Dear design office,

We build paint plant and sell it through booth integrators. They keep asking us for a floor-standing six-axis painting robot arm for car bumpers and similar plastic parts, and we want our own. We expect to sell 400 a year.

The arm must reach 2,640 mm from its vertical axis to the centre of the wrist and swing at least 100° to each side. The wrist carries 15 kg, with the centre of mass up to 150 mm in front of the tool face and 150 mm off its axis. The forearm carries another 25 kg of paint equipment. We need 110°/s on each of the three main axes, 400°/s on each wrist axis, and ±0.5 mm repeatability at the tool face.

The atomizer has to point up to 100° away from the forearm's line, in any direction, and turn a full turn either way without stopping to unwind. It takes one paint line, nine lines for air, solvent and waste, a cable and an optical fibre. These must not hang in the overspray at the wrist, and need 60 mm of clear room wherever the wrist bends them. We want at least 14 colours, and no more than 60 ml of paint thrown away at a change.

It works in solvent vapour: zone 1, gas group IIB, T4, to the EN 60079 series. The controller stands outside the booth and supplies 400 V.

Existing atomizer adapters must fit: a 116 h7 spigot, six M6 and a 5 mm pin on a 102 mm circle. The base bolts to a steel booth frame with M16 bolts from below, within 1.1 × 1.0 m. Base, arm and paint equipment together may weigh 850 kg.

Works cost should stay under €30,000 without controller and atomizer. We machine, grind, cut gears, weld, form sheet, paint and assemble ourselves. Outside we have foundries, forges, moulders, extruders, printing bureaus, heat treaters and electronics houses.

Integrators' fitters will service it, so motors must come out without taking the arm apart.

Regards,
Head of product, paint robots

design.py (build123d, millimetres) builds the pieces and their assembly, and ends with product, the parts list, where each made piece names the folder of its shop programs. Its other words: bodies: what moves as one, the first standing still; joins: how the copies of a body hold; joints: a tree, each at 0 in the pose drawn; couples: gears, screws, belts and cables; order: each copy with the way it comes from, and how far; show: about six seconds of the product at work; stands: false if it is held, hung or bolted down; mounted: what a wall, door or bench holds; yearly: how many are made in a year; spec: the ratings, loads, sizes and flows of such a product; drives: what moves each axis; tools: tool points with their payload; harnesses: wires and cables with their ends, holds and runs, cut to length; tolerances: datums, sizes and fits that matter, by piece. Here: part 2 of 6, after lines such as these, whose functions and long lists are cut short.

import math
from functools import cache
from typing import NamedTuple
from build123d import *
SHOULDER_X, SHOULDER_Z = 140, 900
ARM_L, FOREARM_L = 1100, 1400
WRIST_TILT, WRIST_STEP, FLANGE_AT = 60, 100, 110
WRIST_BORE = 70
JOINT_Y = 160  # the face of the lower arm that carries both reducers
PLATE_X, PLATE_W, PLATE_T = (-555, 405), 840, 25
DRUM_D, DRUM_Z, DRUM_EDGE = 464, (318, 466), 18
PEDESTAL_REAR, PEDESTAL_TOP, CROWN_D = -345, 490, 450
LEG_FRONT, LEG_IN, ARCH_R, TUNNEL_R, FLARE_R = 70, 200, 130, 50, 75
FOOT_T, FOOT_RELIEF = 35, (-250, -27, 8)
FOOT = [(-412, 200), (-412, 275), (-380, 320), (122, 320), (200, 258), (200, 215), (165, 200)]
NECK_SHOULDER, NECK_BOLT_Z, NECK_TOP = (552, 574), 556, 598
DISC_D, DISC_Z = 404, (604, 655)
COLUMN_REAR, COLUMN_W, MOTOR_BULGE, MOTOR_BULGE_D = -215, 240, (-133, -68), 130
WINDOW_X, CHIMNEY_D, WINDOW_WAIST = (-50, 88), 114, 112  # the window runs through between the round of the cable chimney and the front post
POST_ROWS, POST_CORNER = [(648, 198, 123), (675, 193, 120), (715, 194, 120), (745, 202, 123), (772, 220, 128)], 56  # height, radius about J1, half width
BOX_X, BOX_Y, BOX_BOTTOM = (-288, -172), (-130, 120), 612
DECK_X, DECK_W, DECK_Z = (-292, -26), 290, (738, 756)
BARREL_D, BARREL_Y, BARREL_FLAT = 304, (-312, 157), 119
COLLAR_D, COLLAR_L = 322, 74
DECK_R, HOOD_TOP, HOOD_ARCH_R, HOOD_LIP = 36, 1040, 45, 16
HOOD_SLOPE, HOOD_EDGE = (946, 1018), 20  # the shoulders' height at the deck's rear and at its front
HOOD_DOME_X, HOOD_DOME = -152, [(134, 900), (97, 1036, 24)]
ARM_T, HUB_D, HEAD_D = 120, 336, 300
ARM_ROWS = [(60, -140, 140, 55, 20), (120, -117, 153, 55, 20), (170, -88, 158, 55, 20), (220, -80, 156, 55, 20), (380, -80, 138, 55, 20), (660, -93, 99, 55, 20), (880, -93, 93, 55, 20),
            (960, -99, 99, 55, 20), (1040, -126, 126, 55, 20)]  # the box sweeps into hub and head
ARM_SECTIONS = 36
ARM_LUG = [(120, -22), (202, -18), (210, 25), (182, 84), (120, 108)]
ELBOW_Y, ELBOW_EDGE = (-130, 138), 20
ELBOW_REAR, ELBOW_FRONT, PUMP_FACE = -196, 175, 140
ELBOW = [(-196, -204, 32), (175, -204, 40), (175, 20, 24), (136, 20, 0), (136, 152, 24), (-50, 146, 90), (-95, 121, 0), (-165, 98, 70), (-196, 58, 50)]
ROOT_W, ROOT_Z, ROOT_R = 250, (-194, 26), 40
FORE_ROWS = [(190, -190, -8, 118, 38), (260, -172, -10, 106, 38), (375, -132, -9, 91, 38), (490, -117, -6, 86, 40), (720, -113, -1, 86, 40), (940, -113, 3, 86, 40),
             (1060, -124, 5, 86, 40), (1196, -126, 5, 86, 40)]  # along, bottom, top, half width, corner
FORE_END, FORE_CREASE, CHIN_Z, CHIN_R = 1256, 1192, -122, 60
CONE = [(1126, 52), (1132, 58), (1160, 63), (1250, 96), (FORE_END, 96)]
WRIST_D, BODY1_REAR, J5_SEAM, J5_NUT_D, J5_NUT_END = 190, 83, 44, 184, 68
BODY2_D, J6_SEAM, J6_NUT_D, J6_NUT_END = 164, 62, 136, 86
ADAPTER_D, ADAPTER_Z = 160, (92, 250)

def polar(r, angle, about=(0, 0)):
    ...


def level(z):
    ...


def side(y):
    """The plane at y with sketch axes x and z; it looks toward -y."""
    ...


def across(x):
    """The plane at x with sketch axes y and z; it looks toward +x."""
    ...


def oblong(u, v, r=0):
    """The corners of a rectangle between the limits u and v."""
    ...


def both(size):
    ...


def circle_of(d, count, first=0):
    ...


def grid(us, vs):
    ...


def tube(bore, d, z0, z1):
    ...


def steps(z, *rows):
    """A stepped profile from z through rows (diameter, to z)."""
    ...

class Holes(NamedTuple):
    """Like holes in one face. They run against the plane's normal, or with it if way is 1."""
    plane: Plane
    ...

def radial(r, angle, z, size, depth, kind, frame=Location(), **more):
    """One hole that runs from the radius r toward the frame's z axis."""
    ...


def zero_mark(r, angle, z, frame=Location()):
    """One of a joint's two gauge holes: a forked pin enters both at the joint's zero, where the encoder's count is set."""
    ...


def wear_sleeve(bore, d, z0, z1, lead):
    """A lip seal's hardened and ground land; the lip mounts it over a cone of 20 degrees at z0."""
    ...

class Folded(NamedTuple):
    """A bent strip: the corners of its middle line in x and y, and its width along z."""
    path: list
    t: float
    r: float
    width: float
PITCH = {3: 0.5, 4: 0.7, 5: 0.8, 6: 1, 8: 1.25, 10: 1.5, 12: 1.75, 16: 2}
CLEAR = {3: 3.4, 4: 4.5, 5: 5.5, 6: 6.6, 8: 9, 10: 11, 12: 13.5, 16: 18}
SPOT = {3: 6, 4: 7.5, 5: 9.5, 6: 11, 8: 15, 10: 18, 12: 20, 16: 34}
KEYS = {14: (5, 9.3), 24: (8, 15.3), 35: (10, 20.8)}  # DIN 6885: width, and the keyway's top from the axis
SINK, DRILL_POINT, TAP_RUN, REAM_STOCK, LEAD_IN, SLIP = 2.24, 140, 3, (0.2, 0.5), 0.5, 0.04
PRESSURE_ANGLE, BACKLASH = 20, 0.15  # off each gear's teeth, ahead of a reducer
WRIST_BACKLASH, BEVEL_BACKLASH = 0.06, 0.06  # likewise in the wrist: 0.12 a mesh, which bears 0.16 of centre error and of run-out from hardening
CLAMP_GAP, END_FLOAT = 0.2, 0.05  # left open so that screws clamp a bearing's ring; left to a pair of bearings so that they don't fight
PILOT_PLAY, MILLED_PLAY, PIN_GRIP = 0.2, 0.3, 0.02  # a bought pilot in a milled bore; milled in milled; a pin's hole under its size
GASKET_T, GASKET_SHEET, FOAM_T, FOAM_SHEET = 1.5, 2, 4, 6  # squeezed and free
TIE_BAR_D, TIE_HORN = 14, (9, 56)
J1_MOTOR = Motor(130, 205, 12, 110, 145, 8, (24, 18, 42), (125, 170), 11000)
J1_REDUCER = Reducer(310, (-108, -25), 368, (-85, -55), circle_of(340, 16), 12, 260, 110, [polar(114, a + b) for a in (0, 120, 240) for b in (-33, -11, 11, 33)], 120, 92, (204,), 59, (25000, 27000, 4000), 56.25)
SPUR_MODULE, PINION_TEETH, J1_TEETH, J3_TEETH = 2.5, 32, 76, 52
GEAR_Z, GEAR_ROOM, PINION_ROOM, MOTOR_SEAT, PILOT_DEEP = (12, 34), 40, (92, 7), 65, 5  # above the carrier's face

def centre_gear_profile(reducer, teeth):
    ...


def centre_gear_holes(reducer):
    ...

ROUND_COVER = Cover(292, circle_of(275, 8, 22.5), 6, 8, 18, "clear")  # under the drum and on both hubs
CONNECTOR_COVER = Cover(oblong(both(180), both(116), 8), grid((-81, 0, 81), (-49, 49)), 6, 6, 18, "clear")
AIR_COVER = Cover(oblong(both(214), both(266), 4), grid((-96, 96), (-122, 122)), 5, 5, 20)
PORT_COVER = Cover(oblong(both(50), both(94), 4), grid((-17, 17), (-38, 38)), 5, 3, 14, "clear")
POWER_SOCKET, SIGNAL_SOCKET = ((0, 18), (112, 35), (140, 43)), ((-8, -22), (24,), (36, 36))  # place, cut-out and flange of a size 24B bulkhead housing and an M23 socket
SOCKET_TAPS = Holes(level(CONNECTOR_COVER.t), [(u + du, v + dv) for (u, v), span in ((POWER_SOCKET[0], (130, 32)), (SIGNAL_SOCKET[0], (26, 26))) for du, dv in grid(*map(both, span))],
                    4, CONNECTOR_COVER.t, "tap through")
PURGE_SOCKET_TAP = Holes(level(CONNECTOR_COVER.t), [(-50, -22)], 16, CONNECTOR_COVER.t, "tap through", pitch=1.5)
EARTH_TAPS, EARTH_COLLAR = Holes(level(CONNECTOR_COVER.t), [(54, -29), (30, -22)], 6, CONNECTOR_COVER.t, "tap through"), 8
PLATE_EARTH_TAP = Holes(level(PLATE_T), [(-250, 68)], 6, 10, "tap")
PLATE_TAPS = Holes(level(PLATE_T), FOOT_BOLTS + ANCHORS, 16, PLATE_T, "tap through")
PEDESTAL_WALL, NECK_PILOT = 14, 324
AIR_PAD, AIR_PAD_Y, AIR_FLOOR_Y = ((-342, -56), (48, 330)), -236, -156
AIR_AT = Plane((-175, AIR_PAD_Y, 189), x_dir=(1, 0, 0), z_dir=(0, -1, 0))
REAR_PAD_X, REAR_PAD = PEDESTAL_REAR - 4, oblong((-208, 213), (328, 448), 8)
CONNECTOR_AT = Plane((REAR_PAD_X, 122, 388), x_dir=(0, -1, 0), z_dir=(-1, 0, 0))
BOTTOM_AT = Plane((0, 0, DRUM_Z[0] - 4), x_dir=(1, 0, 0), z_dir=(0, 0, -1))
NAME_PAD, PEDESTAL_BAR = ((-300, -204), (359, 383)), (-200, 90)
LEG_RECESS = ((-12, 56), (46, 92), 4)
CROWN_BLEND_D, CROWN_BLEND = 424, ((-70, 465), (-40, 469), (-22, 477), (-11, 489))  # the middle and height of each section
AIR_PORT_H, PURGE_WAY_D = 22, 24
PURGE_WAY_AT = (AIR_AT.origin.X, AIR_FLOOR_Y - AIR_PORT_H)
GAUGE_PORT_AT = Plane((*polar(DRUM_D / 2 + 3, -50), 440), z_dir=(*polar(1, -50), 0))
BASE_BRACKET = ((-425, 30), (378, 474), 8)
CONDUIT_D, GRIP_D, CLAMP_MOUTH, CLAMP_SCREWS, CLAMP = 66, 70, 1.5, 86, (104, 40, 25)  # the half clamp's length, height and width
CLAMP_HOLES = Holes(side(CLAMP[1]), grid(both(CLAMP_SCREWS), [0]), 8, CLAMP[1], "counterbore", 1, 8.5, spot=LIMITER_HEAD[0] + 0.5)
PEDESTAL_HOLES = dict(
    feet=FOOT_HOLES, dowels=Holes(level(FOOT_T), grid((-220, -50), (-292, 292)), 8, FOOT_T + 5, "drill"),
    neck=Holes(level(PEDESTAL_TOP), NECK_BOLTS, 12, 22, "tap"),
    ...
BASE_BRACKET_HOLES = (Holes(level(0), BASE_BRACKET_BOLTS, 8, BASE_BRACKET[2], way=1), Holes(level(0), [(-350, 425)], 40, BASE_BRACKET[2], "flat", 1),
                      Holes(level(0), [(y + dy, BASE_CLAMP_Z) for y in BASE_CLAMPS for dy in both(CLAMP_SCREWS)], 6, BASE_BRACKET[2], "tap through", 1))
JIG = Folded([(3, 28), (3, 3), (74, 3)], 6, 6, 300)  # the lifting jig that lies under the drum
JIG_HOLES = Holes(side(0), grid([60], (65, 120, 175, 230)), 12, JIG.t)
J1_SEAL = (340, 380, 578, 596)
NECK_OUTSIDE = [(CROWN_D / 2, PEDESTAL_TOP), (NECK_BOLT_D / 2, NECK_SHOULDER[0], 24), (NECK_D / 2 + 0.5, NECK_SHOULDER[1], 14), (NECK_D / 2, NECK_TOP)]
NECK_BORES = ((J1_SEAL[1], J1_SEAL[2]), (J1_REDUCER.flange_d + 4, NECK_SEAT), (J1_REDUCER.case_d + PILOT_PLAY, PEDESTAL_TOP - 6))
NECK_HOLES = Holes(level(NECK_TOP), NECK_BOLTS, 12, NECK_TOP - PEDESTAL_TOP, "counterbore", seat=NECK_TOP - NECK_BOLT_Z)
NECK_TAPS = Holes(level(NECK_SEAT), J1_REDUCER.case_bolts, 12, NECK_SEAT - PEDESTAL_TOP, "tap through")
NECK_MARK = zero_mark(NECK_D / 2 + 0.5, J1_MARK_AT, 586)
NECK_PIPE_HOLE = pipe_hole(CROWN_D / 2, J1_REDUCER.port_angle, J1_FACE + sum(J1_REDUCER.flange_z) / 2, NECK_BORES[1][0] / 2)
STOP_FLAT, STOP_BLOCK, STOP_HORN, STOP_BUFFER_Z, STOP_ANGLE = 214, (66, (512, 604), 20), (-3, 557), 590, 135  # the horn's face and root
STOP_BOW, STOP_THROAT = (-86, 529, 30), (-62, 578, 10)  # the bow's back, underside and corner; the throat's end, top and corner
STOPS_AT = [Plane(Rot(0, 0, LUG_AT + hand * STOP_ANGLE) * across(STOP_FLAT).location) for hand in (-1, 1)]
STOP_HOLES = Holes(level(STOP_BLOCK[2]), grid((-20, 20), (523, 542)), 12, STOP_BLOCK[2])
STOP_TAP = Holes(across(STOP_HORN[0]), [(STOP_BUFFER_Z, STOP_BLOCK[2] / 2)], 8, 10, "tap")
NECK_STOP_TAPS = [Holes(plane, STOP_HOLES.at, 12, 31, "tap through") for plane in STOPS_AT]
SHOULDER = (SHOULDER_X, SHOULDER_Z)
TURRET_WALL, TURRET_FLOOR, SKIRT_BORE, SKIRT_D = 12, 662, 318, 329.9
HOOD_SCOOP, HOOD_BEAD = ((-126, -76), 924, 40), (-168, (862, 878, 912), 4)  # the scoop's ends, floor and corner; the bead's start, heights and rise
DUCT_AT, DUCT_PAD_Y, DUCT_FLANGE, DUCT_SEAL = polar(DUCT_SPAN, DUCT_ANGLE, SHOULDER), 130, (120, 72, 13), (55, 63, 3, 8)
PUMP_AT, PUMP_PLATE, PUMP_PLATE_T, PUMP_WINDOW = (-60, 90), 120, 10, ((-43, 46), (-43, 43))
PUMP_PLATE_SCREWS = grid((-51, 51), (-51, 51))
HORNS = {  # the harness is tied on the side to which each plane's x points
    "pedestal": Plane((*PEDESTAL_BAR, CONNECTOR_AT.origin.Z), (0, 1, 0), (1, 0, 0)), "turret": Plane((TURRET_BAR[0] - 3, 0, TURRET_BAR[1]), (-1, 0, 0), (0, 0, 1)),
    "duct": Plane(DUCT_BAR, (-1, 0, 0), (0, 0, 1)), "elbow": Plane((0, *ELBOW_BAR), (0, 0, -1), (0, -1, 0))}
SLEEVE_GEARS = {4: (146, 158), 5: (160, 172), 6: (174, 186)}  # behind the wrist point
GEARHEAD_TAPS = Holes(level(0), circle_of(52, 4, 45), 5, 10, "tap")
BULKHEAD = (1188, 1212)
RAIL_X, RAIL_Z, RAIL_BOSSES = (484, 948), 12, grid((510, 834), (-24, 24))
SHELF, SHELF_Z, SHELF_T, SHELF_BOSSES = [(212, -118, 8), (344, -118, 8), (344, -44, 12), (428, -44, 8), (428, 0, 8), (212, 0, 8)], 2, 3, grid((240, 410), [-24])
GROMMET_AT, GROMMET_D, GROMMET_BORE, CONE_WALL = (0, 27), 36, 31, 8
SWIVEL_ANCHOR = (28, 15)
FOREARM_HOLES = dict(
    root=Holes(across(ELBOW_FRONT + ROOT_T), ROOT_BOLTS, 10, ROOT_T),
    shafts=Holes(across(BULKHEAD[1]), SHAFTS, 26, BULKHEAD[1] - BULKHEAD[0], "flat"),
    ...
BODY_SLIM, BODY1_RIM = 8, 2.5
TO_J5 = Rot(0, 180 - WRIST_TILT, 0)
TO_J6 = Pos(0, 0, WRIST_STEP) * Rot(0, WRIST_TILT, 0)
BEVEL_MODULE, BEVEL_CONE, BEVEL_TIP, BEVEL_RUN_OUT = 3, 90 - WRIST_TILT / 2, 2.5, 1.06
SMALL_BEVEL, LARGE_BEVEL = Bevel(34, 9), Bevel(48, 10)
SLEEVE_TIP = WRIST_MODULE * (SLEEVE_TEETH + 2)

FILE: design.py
BEARINGS = {"Sleeve": (90, 106, 8), "Middle": (110, 126, 8), "J4": (150, 166, 8), "J5": (140, 156, 8), "J6": (100, 116, 8), "Pinion": (15, 32, 9), "Journal": (10, 26, 12)}
TAIL_SEAL_Z = FOREARM_L - BULKHEAD[1]
SEALS = {"J1": J1_SEAL, "Duct": DUCT_SEAL, "Tail": (80, 100, TAIL_SEAL_Z, TAIL_SEAL_Z + 7), "J4": (156, 170, 98, 106), "J5": (146, 160, 61, 68), "J6": (106, 120, 79, 86)}
SMALL_RING_SOCKET, DRIVE_RING_SOCKET, DRIVEN_RING_PILOT = 90 + SLIP, 110 + SLIP, 140 - SLIP
RING_RECESS, RING_WEB = 82, (36.5, 40.5)
# Each shim lies between a bevel ring and its bearing and is ground to set the mesh; the J6 sleeve's end is then ground to leave its float
BEVEL_SHIM, SHIM = (90.2, 96, 45, 46), (140.2, 146.5, 49, 50)
SMALL_CROWN = [(RING_RECESS / 2, 28.8), *SMALL_BEVEL.crown()[1:]]
SMALL_RING = [*SMALL_CROWN, SMALL_BEVEL.point(SMALL_BEVEL.reach, -6), (48, BEVEL_SHIM[2]), *steps(BEVEL_SHIM[2], (SMALL_RING_SOCKET, RING_WEB[1]), (WRIST_BORE, RING_WEB[0])),
              (RING_RECESS / 2, RING_WEB[0])]
SMALL_RING_HOLES = Holes(level(RING_WEB[0]), circle_of(76, 6), 3, RING_WEB[1] - RING_WEB[0], way=1)
RING_DOWEL = (4, 12, 8)  # diameter, length and depth in the sleeve; two of them carry each ring's torque
SMALL_RING_PINS = Holes(level(RING_WEB[0]), circle_of(77, 2, 90), RING_DOWEL[0] + PIN_GRIP, SMALL_RING_HOLES.depth, "ream", 1)
LARGE_FRONT = LARGE_BEVEL.crown()[0][1]
DRIVE_RING = [*LARGE_BEVEL.crown(), LARGE_BEVEL.point(LARGE_BEVEL.reach, -28), (58, 69), *steps(69, (DRIVE_RING_SOCKET, 64), (92, 56), (100, 54), (106, LARGE_FRONT))]
DRIVE_RING_HOLES = Holes(level(LARGE_FRONT), circle_of(101, 6), 4, 64 - LARGE_FRONT, "counterbore", 1, 59 - LARGE_FRONT)
DRIVE_RING_PINS = Holes(level(64), circle_of(101, 2, 90), RING_DOWEL[0] + PIN_GRIP, 4.5, "ream")
DRIVEN_RING_END, RETAINER = 54 - CLAMP_GAP, (100, 126, 54, 57)
DRIVEN_RING = [*LARGE_BEVEL.crown(), (LARGE_BEVEL.crown()[2][0], SHIM[2]), *steps(SHIM[2], (DRIVEN_RING_PILOT, DRIVEN_RING_END)), *steps(DRIVEN_RING_END, (106, 46), (100, LARGE_FRONT))]
DRIVEN_RING_HOLES = Holes(level(LARGE_FRONT), circle_of(114, 8, 22.5), 4, DRIVEN_RING_END - LARGE_FRONT, "counterbore", 1, 44.5 - LARGE_FRONT)
BODY_DOWEL = (6, 20, 10)  # diameter, length and depth in the second body; two of them pass the retainer and carry the driven ring's torque
DRIVEN_RING_PINS = Holes(level(DRIVEN_RING_END), circle_of(116, 2, 45), BODY_DOWEL[0] + PIN_GRIP, 7, "ream")
RETAINER_T = RETAINER[3] - RETAINER[2]
RETAINER_HOLES = (Holes(level(RETAINER_T), circle_of(114, 4), 3, RETAINER_T, "countersink"), Holes(level(RETAINER_T), DRIVEN_RING_HOLES.at, 4, RETAINER_T),
                  Holes(level(RETAINER_T), DRIVEN_RING_PINS.at, BODY_DOWEL[0], RETAINER_T))
DRIVEN_RING_TAPS = Holes(level(DRIVEN_RING_END), RETAINER_HOLES[0].at, 3, 6, "tap")


def ring_seat(z, through=0):
    """The taps and dowel holes for a small bevel ring in a sleeve's end."""
    return (Holes(level(z), SMALL_RING_HOLES.at, 3, through or 10, "tap through" if through else "tap", 1),
            Holes(level(z), SMALL_RING_PINS.at, RING_DOWEL[0] - PIN_GRIP, through or RING_DOWEL[2], "ream", 1))


IDLER_ENDS = (RING_WEB[1] + CLAMP_GAP, WRIST_STEP - RING_WEB[1])
IDLER_SLEEVE = tube(WRIST_BORE, 90, *IDLER_ENDS)
IDLER_HOLES, J6_SLEEVE_HOLES, FLANGE_RING_HOLES = ring_seat(IDLER_ENDS[0], through=IDLER_ENDS[1] - IDLER_ENDS[0]), ring_seat(RING_WEB[1]), ring_seat(IDLER_ENDS[0])
TAIL_D, TAIL_END = SEALS["Tail"][0], SEALS["Tail"][3] + 4  # the tail and its seal part the spur gears' grease from the hoses
J6_SLEEVE = [*steps(RING_WEB[1], (90, 172 + END_FLOAT), (96, SLEEVE_GEARS[6][0]), (SLEEVE_TIP, SLEEVE_GEARS[6][1]), (TAIL_D, TAIL_END - 3)), (TAIL_D / 2 - 1, TAIL_END),
             (WRIST_BORE / 2 + 2, TAIL_END), *steps(TAIL_END - 4, (WRIST_BORE, RING_WEB[1]))]
# The J6 sleeve turns by J4 + J5 + J6, as the flange does. It carries the housing of the atomizer lines' swivel, so no line is twisted at any angle of the wrist
SWIVEL_Z, SWIVEL_D, SWIVEL_CORE_D, SWIVEL_PORT = (100, 236, 258), 78, 36, 24  # the housing's front and rear and the head's end; the head's port lies off the axis, behind the grommet
SWIVEL_PLAY, SWIVEL_DIMPLE, SET_SCREW_L = 0.15, 1, 10
SWIVEL_TAPS = [radial(BEARINGS["Sleeve"][0] / 2, angle, 130, 6, 11, "tap through") for angle in (0, 90)]
SWIVEL_ANCHOR_TAP = Holes(level(FOREARM_L - CONE[0][0] - CONE_WALL), [SWIVEL_ANCHOR[::-1]], 5, 10, "tap")
J5_SLEEVE = [*steps(64, (110, 158 + END_FLOAT), (116, SLEEVE_GEARS[5][0]), (SLEEVE_TIP, SLEEVE_GEARS[5][1])), *steps(SLEEVE_GEARS[5][1], (106, 164), (100, 162), (92, 64))]
J5_SLEEVE_HOLES = (Holes(level(64), DRIVE_RING_HOLES.at, 4, 9, "tap", 1), Holes(level(64), DRIVE_RING_PINS.at, RING_DOWEL[0] - PIN_GRIP, RING_DOWEL[2], "ream", 1))
# A hose guide lines each of the two bends; its glide rings run in the bevel rings' recesses and keep their grease in
GUIDE_TUBE_D, GUIDE_BEND, GUIDE_END, GUIDE_GROOVE_D, GLIDE_RING = 81.4, 50, 33, 77.1, (76.4, RING_RECESS, 29.4, 31.6)  # the groove's floor squeezes the O-ring under each glide ring
GUIDE_LUG, GUIDE_LUG_Z, GUIDE_SCREWS = (109, 30), (6, 10), [polar(50.5, a) for a in (168, 192)]  # the lug's diameter and width
GUIDE_HOLES, GUIDE_TAPS = Holes(level(GUIDE_LUG_Z[1]), GUIDE_SCREWS, 3, GUIDE_LUG_Z[1] - GUIDE_LUG_Z[0]), Holes(level(GUIDE_LUG_Z[0]), GUIDE_SCREWS, 3, 7, "tap")
J4_BEARING_Z = 109
J4_HUB_PILOT = 152
J4_HUB = [*steps(69, (J4_HUB_PILOT - SLIP, BODY1_REAR), (178, 91), (156, J4_BEARING_Z), (150, 116.5), (147, 119.5), (150, 127), (133, SLEEVE_GEARS[4][0]), (SLEEVE_TIP, SLEEVE_GEARS[4][1])),
          *steps(SLEEVE_GEARS[4][1], (126, 150), (120, 77), (126, 69))]
J4_HUB_HOLES = Holes(level(91), circle_of(166, 9)[1:], 5, 91 - BODY1_REAR)  # the missing hole clocks the body
J4_THREAD, J5_THREAD, J6_THREAD = (150, 1, 119.5, 127), (168, 1, 47, 57.7), (126, 1, 65, 75.7)  # diameter, pitch, from, to
J4_NUT, J4_NUT_SLOT = tube(150, 157, 117, 129), (8, 2)
RING_REAR = 130
RING_END = RING_REAR - CLAMP_GAP
WRIST_RING = [*steps(BODY1_REAR + 1, (WRIST_D, RING_END)), *steps(RING_END, (166, J4_BEARING_Z), (160, 106), (170, 98), (180, BODY1_REAR + 1))]
WRIST_RING_TAPS = Holes(level(RING_END), [polar(89, a) for a in (0, 52, 105, 157.5, -157.5, -105, -52)], 5, 12, "tap")
WRIST_RING_PINS = Holes(level(RING_END), circle_of(178, 2, 14), RING_DOWEL[0] - PIN_GRIP, RING_DOWEL[1] / 2, "ream")
WRIST_RING_MARK = zero_mark(WRIST_D / 2, 90, 115)
PLATE_REAR, WRIST_PLATE_BORE, WRIST_PLATE_SPIGOT, JOURNAL_RELIEF = FOREARM_L - FORE_END, 145, (160, 165.9, 117), (21, 0.5)  # the spigot clamps the bearing; dowels set the centre distances
WRIST_PLATE_HOLES = (Holes(level(PLATE_REAR), WRIST_RING_TAPS.at, 5, PLATE_REAR - RING_REAR, "counterbore", seat=8),
                     Holes(level(RING_REAR), [p[::-1] for p in FOREARM_HOLES["chin"].at], 6, PLATE_REAR - RING_REAR, way=1),
                     Holes(level(PLATE_REAR), [p[::-1] for p in FOREARM_HOLES["cone"].at], 5, PLATE_REAR - RING_REAR, "tap through"),
                     Holes(level(PLATE_REAR), [p[::-1] for p in FOREARM_HOLES["dowels"].at], 6 + PIN_GRIP, 10.5, "ream"),
                     Holes(level(PLATE_REAR), WRIST_RING_PINS.at, RING_DOWEL[0] + PIN_GRIP, PLATE_REAR - RING_REAR, "ream"))
BODY1_NECK, BODY1_BORES, BODY1_REAR_BORE = ((166, 47), (168, 57.7)), ((156, 50), (150, 30)), (J4_HUB_PILOT, 27)
BODY1_TAPS = Holes(level(BODY1_REAR), J4_HUB_HOLES.at, 5, 10, "tap")
GUIDE_BOSS = oblong((-80, -44), both(GUIDE_LUG[1] + 4), 4)
BODY1_HOLES = dict(guide=GUIDE_TAPS, grease=Holes(side(90), [(7, 28)], 10, 19, "tap through", 1, pitch=1), j4=zero_mark(94, 90, 70), j5=zero_mark(91.5, 90, 36, TO_J5))
BODY2_FOOT, BODY2_SPIGOT, BODY2_REAR_BORES = 55, (140, J5_NUT_END + 1), ((RETAINER[1] + 1, RETAINER[3] + 0.5), (106, 80))
J5_LAND = wear_sleeve(BODY2_SPIGOT[0] + SLIP, SEALS["J5"][0], 58, BODY2_SPIGOT[1], 2.5)
BODY2_NECK, BODY2_BORES = ((124, 65), (126, 75.7)), ((116, 68), (110, GUIDE_LUG_Z[0]))
BODY2_TAPS = Holes(level(BODY2_REAR_BORES[0][1]), DRIVEN_RING_HOLES.at, 4, 8, "tap", 1)
BODY2_PINS = Holes(BODY2_TAPS.plane, DRIVEN_RING_PINS.at, BODY_DOWEL[0] - PIN_GRIP, BODY_DOWEL[2], "ream", 1)
J6_MARK_AT = 120
BODY2_HOLES = dict(guide=GUIDE_TAPS._replace(plane=Plane(TO_J6).offset(GUIDE_LUG_Z[0])), grease=Holes(side(73.5), [(23, 107)], 10, 21, "tap through", 1, pitch=1),
                   j5=zero_mark(80.5, 90, 76), j6=zero_mark(68.5, J6_MARK_AT, 54, TO_J6))
BODY1_CORE, BODY2_CORE = (144, 46), (100, 33)  # diameter, and where its bend begins
J5_NUT = [(J5_NUT_D / 2, J5_SEAM + 0.3), (J5_NUT_D / 2, 54), (84, J5_NUT_END), *steps(J5_NUT_END, (160, 61), (150, 58), (169, 55), (168, J5_SEAM + 0.3))]
J6_NUT = [(J6_NUT_D / 2, J6_SEAM + 0.3), (J6_NUT_D / 2, 82), (65, J6_NUT_END), *steps(J6_NUT_END, (120, 79), (110, 76), (127, 73), (126, J6_SEAM + 0.3))]
J5_NUT_HOLES, J6_NUT_HOLES = ([radial(d / 2, a, z, 5, 3.5, "drill") for a in range(45, 360, 90)] for d, z in ((J5_NUT_D, 49.2), (J6_NUT_D, 78.5)))  # for a pin spanner to DIN 1810 B
J6_SPACER = tube(90.1, 106, 46, 68)

# ---- Tool flange: spigot 116 h7, six M6 on 102, pin 5 m6, O-ring S112
FLANGE_D, FLANGE_GROOVE = 116, (112.9, 102, 104.65)
TOOL_FLANGE = [*steps(IDLER_ENDS[0], (90, 68 + CLAMP_GAP), (100, 76), (106, 88), (FLANGE_D, FLANGE_GROOVE[1]), (FLANGE_GROOVE[0], FLANGE_GROOVE[2]), (FLANGE_D, FLANGE_AT)),
               *steps(FLANGE_AT, (WRIST_BORE, IDLER_ENDS[0]))]
FLANGE_MARK = zero_mark(FLANGE_D / 2, J6_MARK_AT, 94)
FLANGE_TAPS = Holes(level(FLANGE_AT), circle_of(102, 6, 30), 6, 14, "tap")
FLANGE_PIN = Holes(level(FLANGE_AT), [(51, 0)], 5 - PIN_GRIP, 8, "ream")
ADAPTER_LIP, ADAPTER_TOP, ATOMIZER_THREAD = 130, 208, (140, 2, 216, ADAPTER_Z[1])
ADAPTER = [*steps(ADAPTER_Z[0], (127.6, ADAPTER_LIP), (136, ADAPTER_TOP)), *steps(ADAPTER_TOP, (WRIST_BORE, FLANGE_AT), (FLANGE_D + SLIP, ADAPTER_Z[0]))]
ADAPTER_HOLES = (Holes(level(ADAPTER_TOP), FLANGE_TAPS.at, 8, ADAPTER_TOP - FLANGE_AT, "counterbore", seat=60.5),
                 Holes(level(FLANGE_AT), FLANGE_PIN.at, 5.1, 9, "drill", 1), Holes(level(ADAPTER_TOP), FLANGE_PIN.at, 5.1, 9, "drill"))
ADAPTER_NUT = [(ADAPTER_D / 2, ADAPTER_Z[0]), (ADAPTER_D / 2, ADAPTER_Z[1] - 10), (ADAPTER_D / 2 - 5, ADAPTER_Z[1]),
               *steps(ADAPTER_Z[1], (140, 216), (141, 211), (137, ADAPTER_LIP), (128, ADAPTER_Z[0]))]
BELL = [(0, 130), (7, 130), (7, 172), (14, 174), (25, 190), (24, 191), (12, 179), (0, 179)]

# ---- Paint equipment on the forearm
RAIL = Folded([(-71, -16), (-71, 1), (71, 1), (71, -16)], 2, 2, RAIL_X[1] - RAIL_X[0])
VALVE_PITCH, VALVE_Z, VALVE_SEAT_D, MANIFOLD_W, MANIFOLD_H, PORT_Y = 32, 21, 5, 104, 52, 22
MANIFOLDS, BLOCK_STATIONS = {8: 569, 2: 874}, 4  # stations: the first one's place along the forearm; the row of eight is two like blocks, so that a fine gallery can be drilled
GALLERY_D, GALLERY_PORT, PAINT_PORT, VALVE_THREAD, VALVE_CHAMBER = 6, 8, 12, 16, (12, 32)  # seals in smooth bores keep the paint from every thread
# The twin blocks are dowelled, and two tie rods on spring washers draw them shut on an O-ring that lies half in each, at the gallery's wall
GALLERY_RECESS, BLOCK_DOWEL, BLOCK_DOWEL_Y = (10.4, 0.8), (4, 12), 12
TIE_RODS, TIE_ROD, TIE_WASHER, TIE_NUT = grid((-38, 38), [35]), (6, 290), (6.4, 14, 0, 1.5), (10, 5.2)
GALLERY_FITTING_L, CHECK_VALVE_L = 9, 24  # the check valve keeps paint out of the blow-out line
LANTERN_L, LANTERN_WINDOW = 112, (70, 30)
LANTERN = tube(62, 80, 0, LANTERN_L)
LANTERN_TAPS = (Holes(level(0), circle_of(71, 4), 5, 12, "tap", 1), Holes(level(LANTERN_L), circle_of(71, 4, 45), 5, 12, "tap"))
PUMP_PLATE_HOLES = (Holes(level(PUMP_PLATE_T), PUMP_PLATE_SCREWS, 6, PUMP_PLATE_T), Holes(level(PUMP_PLATE_T), GEARHEAD_TAPS.at, 5, PUMP_PLATE_T),
                    Holes(level(0), LANTERN_TAPS[0].at, 5, PUMP_PLATE_T, way=1))
PAINT_REGULATOR_AT = (305, -88)
SHELF_HOLES = (Holes(level(SHELF_T), SHELF_BOSSES, 6, SHELF_T), Holes(level(0), grid((280, 330), [PAINT_REGULATOR_AT[1] - 18]), 5, SHELF_T, way=1))


def manifold_ends(stations):
    """A block's front end lies against its twin's."""
    return -VALVE_PITCH * 0.7, VALVE_PITCH * (stations - (0.5 if stations == BLOCK_STATIONS else 0.3))


def manifold_holes(stations):
    """Each valve opens its top port into the gallery along the middle."""
    xs, (rear, front) = [VALVE_PITCH * k for k in range(stations)], manifold_ends(stations)
    feet = sorted({*xs[::BLOCK_STATIONS], *xs[::-BLOCK_STATIONS]})
    holes = dict(feet=Holes(level(0), grid(feet, (-16, 16)), 5, 10, "tap", 1),
                 ports=Holes(level(MANIFOLD_H), grid(xs, (-PORT_Y, PORT_Y)), 10, PAINT_PORT, "tap", pitch=1),
                 drops=Holes(level(MANIFOLD_H), grid(xs, (-PORT_Y, PORT_Y)), 4, MANIFOLD_H - VALVE_Z, "drill"))
    for name, way in (("near", -1), ("far", 1)):
        holes[name] = Holes(side(way * MANIFOLD_W / 2), grid(xs, [VALVE_Z]), 16, VALVE_THREAD + 2.5, "tap", way, pitch=1.5)
        holes[name + " chambers"] = Holes(side(way * MANIFOLD_W / 2), grid(xs, [VALVE_Z]), *VALVE_CHAMBER, "ream", way)
        holes[name + " seats"] = Holes(side(way * MANIFOLD_W / 2), grid(xs, [VALVE_Z]), VALVE_SEAT_D, MANIFOLD_W / 2, "ream", way)
    for name, x, way in (("rear", rear, 1), ("front", front, -1)):
        holes[name] = Holes(across(x), [(0, VALVE_Z)], 10, GALLERY_PORT, "tap", way, pitch=1)
        holes[name + " gallery"] = Holes(across(x), [(0, VALVE_Z)], GALLERY_D, (front - rear) / 2 + 0.5, "drill", way)
        if stations == BLOCK_STATIONS:
            holes[name + " rods"] = Holes(across(x), TIE_RODS, CLEAR[TIE_ROD[0]], (front - rear) / 2 + 0.5, "drill", way)
    if stations == BLOCK_STATIONS:
        holes["front"] = Holes(across(front), [(0, VALVE_Z)], *GALLERY_RECESS, "flat")
        for name, hand in (("front dowel", -1), ("front dowel's seat", 1)):
            holes[name] = Holes(across(front), [(hand * BLOCK_DOWEL_Y, VALVE_Z)], BLOCK_DOWEL[0] + hand * PIN_GRIP, BLOCK_DOWEL[1] / 2 + (hand > 0), "ream")
    return holes


RAIL_HOLES = (Holes(side(RAIL.t), [(y, x - RAIL_X[0]) for x, y in RAIL_BOSSES], 6, RAIL.t, way=1),
              Holes(side(0), [(y, first + x - RAIL_X[0]) for stations, first in MANIFOLDS.items() for x, y in manifold_holes(stations)["feet"].at], 5, RAIL.t))


# ======== Modelling aids
SUB = Mode.SUBTRACT


def outline(corners):
    """A face through corners (u, v) or (u, v, radius)."""
    turn = sum(a[0] * b[1] - a[1] * b[0] for a, b in zip(corners, [*corners[1:], corners[0]]))
    with BuildSketch() as s:
        Polygon(*[c[:2] for c in (corners if turn > 0 else corners[::-1])], align=None)
        for c in corners:
            if len(c) > 2 and c[2]:
                fillet(s.vertices().sort_by_distance((c[0], c[1], 0))[0], c[2])
    return s.sketch


def prism(plane, corners, amount, mode=Mode.ADD, taper=0):
    return extrude(plane * outline(corners), amount=amount, dir=plane.z_dir, taper=taper, mode=mode)


def boss(plane, d, amount, at=((0, 0),), mode=Mode.ADD, taper=0):
    with BuildSketch(plane) as s:
        with Locations(*at):
            Circle(d / 2)
    return extrude(s.sketch, amount=amount, dir=plane.z_dir, taper=taper, mode=mode)


def spin(profile, plane=Plane.XY, mode=Mode.ADD):
    """Revolves corners (r, z) about the plane's normal."""
    return revolve(plane * (Plane.XZ * outline(profile)), Axis(plane.origin, plane.z_dir), mode=mode)


def flowing(rows, count):
    """Rows at even steps, on curves that pass through the given ones and never overshoot them."""
    rates = [[(v - u) / (b[0] - a[0]) for u, v in zip(a, b)] for a, b in zip(rows, rows[1:])]
    slopes = [rates[0], *([2 * p * q / (p + q) if p * q > 0 else 0 for p, q in zip(a, b)] for a, b in zip(rates, rates[1:])), rates[-1]]
    out = []
    for i in range(count):
        x = rows[0][0] + (rows[-1][0] - rows[0][0]) * i / (count - 1)
        k = max(j for j in range(len(rows) - 1) if rows[j][0] <= x)
        h = rows[k + 1][0] - rows[k][0]
        t = (x - rows[k][0]) / h
        out.append([(1 + 2 * t) * (1 - t) ** 2 * a + t * (1 - t) ** 2 * h * p + t * t * (3 - 2 * t) * b + t * t * (t - 1) * h * q
                    for a, b, p, q in zip(rows[k], rows[k + 1], slopes[k], slopes[k + 1])])
    return out


def limb(rows, plane, wall=0, draft=1.5, mode=Mode.ADD, count=18):
    """Lofts a cast box section along the plane's normal, with draft from its middle plane; with wall, the room inside it."""
    sections = []
    for at, low, high, half, corner in flowing(rows, count):
        low, high, half, corner = low + wall, high - wall, half - wall, corner - wall
        lean = half * math.tan(math.radians(draft))
        corners = [(low, 0), (low + lean, -half, corner), (high - lean, -half, corner), (high, 0), (high - lean, half, corner), (low + lean, half, corner)]
        sections.append(plane.offset(at) * outline(corners))
    return loft(sections, mode=mode)


def broken(profile, edge=LEAD_IN):
    """The profile with a lead-in chamfer on every square outside corner."""
    turn = sum(a[0] * b[1] - a[1] * b[0] for a, b in zip(profile, [*profile[1:], profile[0]]))
    out = []
    for a, b, c in zip([profile[-1], *profile], profile, [*profile[1:], profile[0]]):
        u, v = Vector(*b) - Vector(*a), Vector(*c) - Vector(*b)
        if b[0] > 0 and abs(u.dot(v)) < 1e-6 and u.X * u.Y == 0 and u.cross(v).Z * turn > 0 and min(u.length, v.length) > 3 * edge:
            out += [tuple(Vector(*b) - u.normalized() * edge)[:2], tuple(Vector(*b) + v.normalized() * edge)[:2]]
        else:
            out.append(b)
    return out


def pitch_of(holes):
    return holes.pitch or PITCH[holes.size]


def core_of(holes):
    """The tap drill."""
    return round(holes.size - pitch_of(holes) + 0.01, 1)


def ream_stock(holes):
    return REAM_STOCK[holes.size > 13]


def ream_run(holes):
    """How much deeper the drill goes than the reamer; in a jig the reamer bottoms."""
    return 0 if holes.point else 1


def hole_profile(h):
    point = lambda d, z: [(d / 2, -z), (0, -z - d / 2 / math.tan(math.radians((h.point or DRILL_POINT) / 2)))]
    d = CLEAR[h.size] if h.kind in ("clear", "counterbore", "countersink") else h.size
    if h.kind == "tap":
        return [(0, 0), *steps(0, (d, -h.depth)), (core_of(h) / 2, -h.depth), *point(core_of(h), h.depth + TAP_RUN * pitch_of(h))]
    if h.kind == "ream":
        return [(0, 0), *steps(0, (d, -h.depth)), *[((d - ream_stock(h)) / 2, -h.depth)] * ream_run(h), *point(d - ream_stock(h), h.depth + ream_run(h))]
    if h.kind == "drill":
        return [(0, 0), (d / 2, 0), *point(d, h.depth)]
    if h.kind == "countersink":
        return [(0, 0), (SINK * h.size / 2, 0), (d / 2, (d - SINK * h.size) / 2), (d / 2, -h.depth), (0, -h.depth)]
    return [(0, 0), *steps(0, *([(h.spot or SPOT[h.size], -h.seat)] if h.seat else []), (d, -h.depth)), (0, -h.depth)]


def drill(*patterns):
    """Cuts the holes in the part that is being built."""
    cutters = []
    for h in patterns:
        cutter = Solid.revolve((Plane.XZ * outline(hole_profile(h))).face(), 360, Axis.Z)
        cutters += [place * cutter for place in h.places()]
    add(cutters, mode=SUB)


def involute(r, base):
    angle = math.acos(min(base / r, 1))
    return math.tan(angle) - angle


def cut_teeth(module, teeth, z0, z1, backlash=BACKLASH):
    """Cuts involute gaps of 20 degrees; a tooth stands on +x."""
    r = module * teeth / 2
    base, root, tip = r * math.cos(math.radians(PRESSURE_ANGLE)), r - 1.25 * module, r + 1.25 * module
    flank = lambda at, hand: polar(at, hand * math.degrees((math.pi * module / 2 + backlash) / 2 / r - involute(r, base) + involute(at, base)))
    start = max(base, r - module)
    with BuildSketch() as gap:
        with BuildLine():
            for hand in (-1, 1):
                ThreePointArc(flank(start, hand), flank(r, hand), flank(tip, hand))
            Line(flank(tip, -1), flank(tip, 1))
            Polyline(flank(start, -1), *(flank(root, hand) if start == base else (root, hand * module / 4) for hand in (-1, 1)), flank(start, 1))
        make_face()
    with BuildSketch(level(z0)) as gaps:
        with PolarLocations(0, teeth, 180 / teeth):
            add(gap.sketch)
    extrude(gaps.sketch, amount=z1 - z0, dir=(0, 0, 1), mode=SUB)


def bevel_gap(bevel):
    """A tooth gap's section at the heel, on +x: two flanks and a round root."""
    r = bevel.reach * math.tan(math.radians(BEVEL_CONE))
    base = r * math.cos(math.radians(PRESSURE_ANGLE))
    flank = lambda h, hand: polar(r + h, hand * math.degrees((math.pi * BEVEL_MODULE / 2 + BEVEL_BACKLASH) / 2 / r - involute(r, base) + involute(r + h, base)), (-r, 0))
    (x, z), (up_x, up_z) = bevel.point(bevel.reach, 0), bevel.point(0, 1)
    with BuildSketch(Plane((x, 0, z), x_dir=(up_x, 0, up_z), z_dir=(x, 0, z))) as gap:
        with BuildLine():
            flanks = [ThreePointArc(flank(BEVEL_TIP + 0.4, hand), flank(0, hand), flank(-BEVEL_TIP - 0.1, hand)) for hand in (-1, 1)]
            TangentArc(flanks[0] @ 1, flanks[1] @ 1, tangent=flanks[0] % 1)
            Line(flanks[0] @ 0, flanks[1] @ 0)
        make_face()
    return gap.sketch.face()


def cut_bevel_teeth(bevel, phase=0):
    gap = Solid.make_loft([bevel_gap(bevel).outer_wire().scale(f, about=(0, 0, 0)) for f in (0.82, BEVEL_RUN_OUT)], ruled=True)
    with PolarLocations(0, bevel.teeth, phase):
        add(gap, mode=SUB)


def keyway(d, z0, z1, mode=SUB):
    """A hub's keyway to DIN 6885, or with Mode.ADD the key on a shaft."""
    width, top = KEYS[d]
    prism(level(z0), oblong((0, top - (mode == Mode.ADD) * 0.3), both(width)), z1 - z0, mode)


def tie_horn(plane):
    """Leaves, in a core, the cross piece on a tie bar; the harness lies along it."""
    boss(plane.offset(-TIE_HORN[1] / 2), *TIE_HORN, mode=SUB)


def backing(holes, d, depth):
    """Leaves, in a core, a boss behind each of these holes."""
    boss(holes.plane, d, holes.way * depth, holes.at, SUB)


def cover_face(cover, inset=0):
    if cover.shape == "barrel":
        return barrel_end(inset)
    with BuildSketch() as s:
        if isinstance(cover.shape, list):
            add(outline(cover.shape))
            if inset:
                offset(amount=-inset)
                if len(s.vertices()) == len(cover.shape):
                    fillet(s.vertices(), 8)
        else:
            Circle(cover.shape / 2 - inset)
    return s.sketch


def opening(cover, plane, depth, mode=Mode.ADD):
    """The window under a cover, from 10 outside its face."""
    extrude(plane.offset(10) * cover_face(cover, cover.rim), amount=depth + 10, dir=-plane.z_dir, mode=mode)


def cover_plate(cover, *more):
    with BuildPart() as p:
        extrude(cover_face(cover), amount=cover.t)
        drill(cover.holes(), *more)
    return p.part


def gasket(cover):
    with BuildPart() as p:
        extrude(cover_face(cover), amount=GASKET_SHEET)
        extrude(cover_face(cover, cover.rim), amount=GASKET_SHEET, mode=SUB)
        drill(Holes(level(GASKET_SHEET), cover.at, cover.screw, GASKET_SHEET))
    return p.part


def turned(profile, *holes):
    with BuildPart() as p:
        spin(broken(profile))
        if holes:
            drill(*holes)
    return p.part


def folded(strip, *holes):
    points = [Vector(*c) for c in strip.path]
    ways = [(b - a).normalized() for a, b in zip(points, points[1:])]
    faces = {1: [], -1: []}
    for point, before, after in zip(points, [ways[0], *ways], [*ways, ways[-1]]):
        normal, turn = Vector(0, 0, 1).cross(before + after) / (1 + before.dot(after)), before.cross(after).Z
        for hand, corners in faces.items():
            corners.append((*tuple(point + normal * hand * strip.t / 2)[:2], turn and strip.r + strip.t * (turn * hand < 0)))
    with BuildPart() as p:
        prism(Plane.XY, faces[1] + faces[-1][::-1], strip.width)
        drill(*holes)
    return p.part


# ======== The skin: each casting's outside as one solid
ARM_MID = Plane((0, JOINT_Y + ARM_T / 2, 0))
FORE_MID = Plane((0, 0, 0), x_dir=(0, 0, 1), z_dir=(1, 0, 0))


def drum_plan(inset=0):
    with BuildSketch() as s:
        Circle(DRUM_D / 2 - inset)
        add(outline(oblong((PEDESTAL_REAR + inset, 0), both(DRUM_D - 2 * inset))))
        fillet(s.vertices().group_by(Axis.X)[0], DRUM_EDGE + 2)
    return s.sketch

@cache
def pedestal_skin():
    with BuildPart() as p:
        extrude(drum_plan(), amount=DRUM_Z[1])
        fillet(p.edges().group_by(Axis.Z)[-1], DRUM_EDGE)
        spin([(0, DRUM_Z[1] - DRUM_EDGE), (DRUM_D / 2 - 0.3, DRUM_Z[1] - DRUM_EDGE), (CROWN_D / 2, PEDESTAL_TOP), (0, PEDESTAL_TOP)])
        prism(side(DRUM_D), [(LEG_FRONT, -1), (DRUM_D, -1), (DRUM_D, DRUM_Z[0]), (LEG_FRONT, DRUM_Z[0], ARCH_R)], 2 * DRUM_D, SUB)
        prism(across(-DRUM_D), [(-LEG_IN, -1), (LEG_IN, -1), (LEG_IN, DRUM_Z[0], TUNNEL_R), (-LEG_IN, DRUM_Z[0], TUNNEL_R)], 2 * DRUM_D, SUB)
        toe, knee = LEG_FRONT + FLARE_R + 2, FOOT_T + FLARE_R + 2
        for hand in (-1, 1):
            prism(Plane.XY, [(x, hand * y, 12) for x, y in FOOT], FOOT_T)
            prism(side(hand * LEG_IN), [(0, 10), (toe, 10), (toe, FOOT_T), (LEG_FRONT, FOOT_T, FLARE_R), (LEG_FRONT, knee), (0, knee)], -hand * 21)
        prism(Plane.XY, oblong(FOOT_RELIEF[:2], both(PLATE_W)), FOOT_RELIEF[2], SUB)
    return p.part


def barrel_end(inset=0):
    """The barrel's section about J2: round, with a flat at the rear."""
    with BuildSketch() as s:
        Circle(BARREL_D / 2 - inset)
        add(outline(oblong((inset - BARREL_FLAT, BARREL_D), both(2 * BARREL_D))), mode=Mode.INTERSECT)
        fillet(s.vertices().group_by(Axis.X)[0], 60 - inset)
    return s.sketch


def column_plan(inset=0, rear=COLUMN_REAR):
    """The column behind the window: it houses the J1 motor, and its round nose the harness."""
    front, half, r = WINDOW_X[0] - inset, COLUMN_W / 2 - inset, CHIMNEY_D / 2 - inset
    cheek = J1_MOTOR.square / 2 + TURRET_WALL + 5 - inset
    return outline([(rear, -half), (front, -half, 6), (front, -cheek, 10 + inset), (-20 - inset / 3, -r, 10 + inset), (r, -r, r), (r, half, 24 - inset), (rear, half)])


def post_plan(r, half, inset=0):
    """The post in front of the window: round about J1, and hollowed toward the chimney."""
    rear, waist, half = WINDOW_X[1] + inset, WINDOW_WAIST + inset, half - inset
    with BuildSketch() as s:
        add(outline([(rear, -half, 6), (2 * r, -half), (2 * r, half), (waist, half, 6), (waist, -half / 3, 40 + inset)]))
        Circle(r - inset, mode=Mode.INTERSECT)
        fillet([v for v in s.vertices() if abs(abs(v.Y) - half) < 0.01 and abs(math.hypot(v.X, v.Y) - r + inset) < 0.01], POST_CORNER - 3 * inset)
    return s.sketch


@cache
def turret_skin():
    with BuildPart() as p:
        extrude(side(BARREL_Y[1]) * Pos(*SHOULDER) * barrel_end(), amount=BARREL_Y[1] - BARREL_Y[0])
        boss(side(BARREL_Y[1]), COLLAR_D, COLLAR_L, [SHOULDER])
        boss(level(DISC_Z[0]), DISC_D, DISC_Z[1] - DISC_Z[0])
        extrude(level(DISC_Z[1] - 30) * column_plan(), amount=DECK_Z[1] - DISC_Z[1] + 30)
        boss(level(DISC_Z[1] - 30), MOTOR_BULGE_D, DECK_Z[1] - DISC_Z[1] + 30, [MOTOR_BULGE])
        loft([level(z) * post_plan(r, half) for z, r, half in POST_ROWS])
        prism(level(BOX_BOTTOM), oblong(BOX_X, BOX_Y, 5), DECK_Z[1] - BOX_BOTTOM)
        prism(level(DECK_Z[0]), oblong((DECK_X[0], SHOULDER_X), both(DECK_W), DECK_R), DECK_Z[1] - DECK_Z[0])
        prism(across(DECK_X[1]), hood_arch(DECK_Z[0]), SHOULDER_X - DECK_R - DECK_X[1])
    return p.part


def hood_arch(foot, inset=0):
    """The section in which the hood meets the turret's wall."""
    half, top, r = DECK_W / 2 - inset, HOOD_TOP - inset, HOOD_ARCH_R - inset
    return [(half, foot), (half, top, r), (-half, top, r), (-half, foot)]


def hood_shape(inset=0):
    """The hood over the J1 motor: a round dome rises between two sloping, scooped shoulders. It is open below and toward the barrel."""
    rear, front, half = DECK_X[0] + inset, DECK_X[1] + 20 + inset, DECK_W / 2 - inset
    slope = Plane((DECK_X[0], 0, HOOD_SLOPE[0]), x_dir=(0, 1, 0), z_dir=(HOOD_SLOPE[0] - HOOD_SLOPE[1], 0, DECK_X[1] - DECK_X[0]))
    (wide, low), (narrow, top, edge) = HOOD_DOME
    (scoop_rear, scoop_front), scoop_z, scoop_r = HOOD_SCOOP
    by = inset + 8
    scoop = [(scoop_rear - by, scoop_z - by, 6 + by), (scoop_front + by, scoop_z - by, scoop_r + by), (scoop_front + by, HOOD_TOP + by), (scoop_rear - by, HOOD_TOP + by)]
    dome = [(wide - inset, low), (narrow - 0.75 * inset, top - inset, edge - inset)]
    with BuildPart() as p:
        prism(level(DECK_Z[0]), [(rear, -half, DECK_R - inset), (front, -half), (front, half), (rear, half, DECK_R - inset)], HOOD_TOP)
        split(bisect_by=slope.offset(-inset), keep=Keep.BOTTOM)
        fillet([e for e in p.faces().sort_by(Axis.Z)[-1].edges() if e.center().X < front - 1], HOOD_EDGE - inset)
        for hand in (-1, 1):
            extrude(side(hand * (DECK_W / 2 + 1)) * outline(scoop), amount=DECK_W / 2 - narrow + 11, dir=(0, -hand, 0), taper=8, mode=SUB)
        revolve(Plane.YZ.offset(HOOD_DOME_X) * outline([(0, low), *dome, (0, top - inset)]), Axis((HOOD_DOME_X, 0, 0), (0, 0, 1)), 180)
        prism(across(HOOD_DOME_X), [*dome, *((-r, *rest) for r, *rest in dome[::-1])], front - HOOD_DOME_X)
    return p.part


@cache
def arm_skin():
    with BuildPart() as p:
        limb(ARM_ROWS, ARM_MID, count=ARM_SECTIONS)
        for z, d in ((0, HUB_D), (ARM_L, HEAD_D)):
            spin([(0, 0), (d / 2 - 2, 0, 6), (d / 2, -ARM_T / 2), (d / 2 - 2, -ARM_T, 6), (0, -ARM_T)], side(JOINT_Y).shift_origin((0, JOINT_Y, z)))
        lug = prism(side(JOINT_Y + ARM_T / 2), [(*c, 12) for c in ARM_LUG], ARM_T / 2 - 8, taper=2)
        mirror(lug, side(JOINT_Y + ARM_T / 2))
    return p.part


@cache
def elbow_skin():
    with BuildPart() as p:
        prism(side(ELBOW_Y[1]), ELBOW, ELBOW_Y[1] - ELBOW_Y[0])
        fillet(p.edges().group_by(Axis.Y)[0], ELBOW_EDGE)
        prism(across(ELBOW_FRONT), oblong(both(ROOT_W), ROOT_Z, ROOT_R), -60)
        prism(across(PUMP_FACE), oblong((-124, 20), (10, 159), 12), -62)
    return p.part


def chin(half=CONE[-1][1], bottom=CHIN_Z, r=CHIN_R):
    """The lower half of the forearm's end, which houses the three pinions."""
    return [(-half, bottom, r), (half, bottom, r), (half, 0), (-half, 0)]


@cache
def forearm_skin():
    with BuildPart() as p:
        limb(FORE_ROWS, FORE_MID)
        prism(across(ELBOW_FRONT), oblong(both(ROOT_W), ROOT_Z, ROOT_R), 22)
        loft([across(FORE_CREASE) * outline(chin(88, -128, 42)), across(FORE_END) * outline(chin(95))], ruled=True)
        spin([(0, CONE[0][0]), *[(r, x) for x, r in CONE], (0, FORE_END)], FORE_MID)
    return p.part


def wedge(first, second, d, slim=0, mode=Mode.ADD, count=5):
    """Lofts round sections that fan from the first plane to the second about the line in which the two meet; slim flattens the long side."""
    hinge = first.intersect(second)
    pivot = hinge.position + hinge.direction * (first.origin - hinge.position).dot(hinge.direction)
    arms, sections = (first.origin - pivot, second.origin - pivot), []
    about = Axis((0, 0, 0), arms[0].cross(arms[1]))
    for k in range(count):
        t = k / (count - 1)
        way = arms[0].normalized().rotate(about, t * WRIST_TILT)
        less = 4 * slim * t * (1 - t)
        with BuildSketch(Plane(pivot + way * (arms[0].length * (1 - t) + arms[1].length * t - less / 2), x_dir=way, z_dir=about.direction.cross(way))) as s:
            Circle((d[0] * (1 - t) + d[1] * t - less) / 2)
        sections.append(s.sketch)
    return loft(sections, mode=mode)


@cache
def body1_skin():
    with BuildPart() as p:
        wedge(level(BODY1_REAR - BODY1_RIM), Plane(TO_J5).offset(J5_SEAM), (WRIST_D, J5_NUT_D), BODY_SLIM)
        extrude(p.faces().sort_by(Axis.Z)[-1], amount=BODY1_RIM, dir=(0, 0, 1))
    return p.part


@cache
def body2_skin():
    with BuildPart() as p:
        wedge(level(J5_NUT_END + 1), Plane(TO_J6).offset(J6_SEAM), (BODY2_D, J6_NUT_D), BODY_SLIM)
    return p.part


# ======== Base
def make_floor_plate():
    with BuildPart() as p:
        prism(Plane.XY, oblong(PLATE_X, both(PLATE_W), 5), PLATE_T)
        drill(PLATE_TAPS, PLATE_EARTH_TAP)
    return p.part


@cache
def pedestal_room():
    """The purged chamber in the drum, with its four mouths."""
    floor, roof = DRUM_Z[0] + PEDESTAL_WALL, DRUM_Z[1] - PEDESTAL_WALL
    with BuildPart() as p:
        extrude(level(floor) * drum_plan(PEDESTAL_WALL), amount=roof - floor)
        fillet(p.edges().group_by(Axis.Z)[0] + p.edges().group_by(Axis.Z)[-1], 8)
        boss(level(roof), NECK_PILOT - 8, PEDESTAL_TOP - roof + 10)
        opening(ROUND_COVER, BOTTOM_AT, 30)
        opening(CONNECTOR_COVER, CONNECTOR_AT, 30)
        boss(level(floor + 5), PURGE_WAY_D, -50, [PURGE_WAY_AT])
        boss(level(floor), TIE_BAR_D, roof - floor, [PEDESTAL_BAR], SUB)
        tie_horn(HORNS["pedestal"])
        for name, d, depth in (("bracket", 24, 25), ("bottom", 16, 22)):
            backing(PEDESTAL_HOLES[name], d, depth)
    return p.part


@cache
def pedestal_outside():
    with BuildPart() as p:
        add(pedestal_skin())
        prism(side(AIR_PAD_Y), oblong(*AIR_PAD, 6), -30)
        prism(AIR_AT.offset(-10), oblong(both(206), (-119, 135), 12), AIR_PAD_Y - AIR_FLOOR_Y - 6)
        prism(across(REAR_PAD_X), REAR_PAD, 10)
        boss(BOTTOM_AT, ROUND_COVER.shape + 4, -10)
        prism(side(-DRUM_D / 2 - 3), oblong(*NAME_PAD, 4), -8)
        boss(GAUGE_PORT_AT, 34, -16)
        loft([Face(Wire.make_circle(CROWN_BLEND_D / 2, Plane((x, 0, z)))) for x, z in CROWN_BLEND])
        prism(side(LEG_IN), oblong(*LEG_RECESS[:2], 12), -LEG_RECESS[2], SUB)
        opening(AIR_COVER, AIR_AT, AIR_FLOOR_Y - AIR_PAD_Y, SUB)
    return p.part


def make_pedestal():
    with BuildPart() as p:
        add(pedestal_outside())
        add(pedestal_room(), mode=SUB)
        spin([(0, PEDESTAL_TOP), (NECK_PILOT / 2 + 1, PEDESTAL_TOP), *steps(PEDESTAL_TOP - 1, (NECK_PILOT, PEDESTAL_TOP - 10)), (0, PEDESTAL_TOP - 10)], mode=SUB)
        drill(*PEDESTAL_HOLES.values())
    return p.part


def make_air_unit_cover():
    return cover_plate(AIR_COVER)


def make_port_plate():
    return cover_plate(PORT_COVER)


def make_bottom_cover():
    return cover_plate(ROUND_COVER)


def make_round_gasket():
    return gasket(ROUND_COVER)


def socket_face(socket, inset=0):
    at, size, _ = socket
    with BuildSketch() as s:
        with Locations(at):
            if len(size) == 1:
                Circle(size[0] / 2 - inset)
            else:
                RectangleRounded(size[0] - 2 * inset, size[1] - 2 * inset, 3)
    return s.sketch


def make_connector_plate():
    with BuildPart() as p:
        add(cover_plate(CONNECTOR_COVER, SOCKET_TAPS, PURGE_SOCKET_TAP, EARTH_TAPS))
        for socket in (POWER_SOCKET, SIGNAL_SOCKET):
            extrude(socket_face(socket), amount=CONNECTOR_COVER.t, mode=SUB)
    return p.part


def make_connector_gasket():
    return gasket(CONNECTOR_COVER)


def make_base_bracket():
    with BuildPart() as p:
        prism(Plane.XY, oblong(*BASE_BRACKET[:2], 4), BASE_BRACKET[2])
        drill(*BASE_BRACKET_HOLES)
    return p.part


def collar_half(bore):
    """The conduit runs along z; two screws draw a pair of halves shut."""
    length, height, width = CLAMP
    with BuildPart() as p:
        prism(level(-width / 2), [(-length / 2, 0), (length / 2, 0), (length / 2, height, 3), (-length / 2, height, 3)], width)
        boss(level(-width / 2), bore, width, mode=SUB)
        chamfer([e for e in p.edges().filter_by(GeomType.CIRCLE) if e.radius > bore / 3], CLAMP_MOUTH)
        drill(CLAMP_HOLES)
    return p.part


def make_clamp_half():
    return collar_half(GRIP_D)


def make_conduit_clamp():
    """One half; base and arm clamps grip the conduit, so each bight keeps its own length."""
    return collar_half(CONDUIT_D)


def make_lifting_jig():
    return folded(JIG, JIG_HOLES)


# ======== J1 and the turret
def seat(plane, z, *rows, way=-1):
    """Cuts a stepped bore from z through rows (diameter, to z), with a lead-in at its mouth."""
    spin([(0, z), (rows[0][0] / 2 + LEAD_IN, z), *steps(z + way * LEAD_IN, *rows), (0, rows[-1][1])], plane, SUB)


def make_neck_ring():
    with BuildPart() as p:
        spin([*NECK_OUTSIDE, (0, NECK_TOP), (0, NECK_BORES[-1][1]), *steps(NECK_BORES[-1][1], (NECK_PILOT - MILLED_PLAY, PEDESTAL_TOP))])
        seat(Plane.XY, NECK_TOP, *NECK_BORES)
        for plane in STOPS_AT:
            prism(plane, oblong(both(160), (STOP_BLOCK[1][0], NECK_TOP)), 20, SUB)
        drill(NECK_HOLES, NECK_TAPS, NECK_MARK, NECK_PIPE_HOLE, *NECK_STOP_TAPS)
    return p.part


def make_stop_block():
    (back, front), (low, top), (face, root) = both(STOP_BLOCK[0]), STOP_BLOCK[1], STOP_HORN
    (bow, under, outer), (throat, jaw, inner) = STOP_BOW, STOP_THROAT
    with BuildPart() as p:
        prism(Plane.XY, [(back, low, 3), (front, low, 3), (front, root, 3), (throat, root, inner), (throat, jaw, inner), (face, jaw, 3), (face, top, 3),
                         (bow, top, outer), (bow, under, outer), (back, under, inner)], STOP_BLOCK[2])
        drill(STOP_HOLES, STOP_TAP)
    return p.part


def centre_gear(reducer, teeth):
    with BuildPart() as p:
        spin(broken(centre_gear_profile(reducer, teeth)))
        cut_teeth(SPUR_MODULE, teeth, *GEAR_Z)
        drill(centre_gear_holes(reducer))
    return p.part


def make_j1_centre_gear():
    return centre_gear(J1_REDUCER, J1_TEETH)
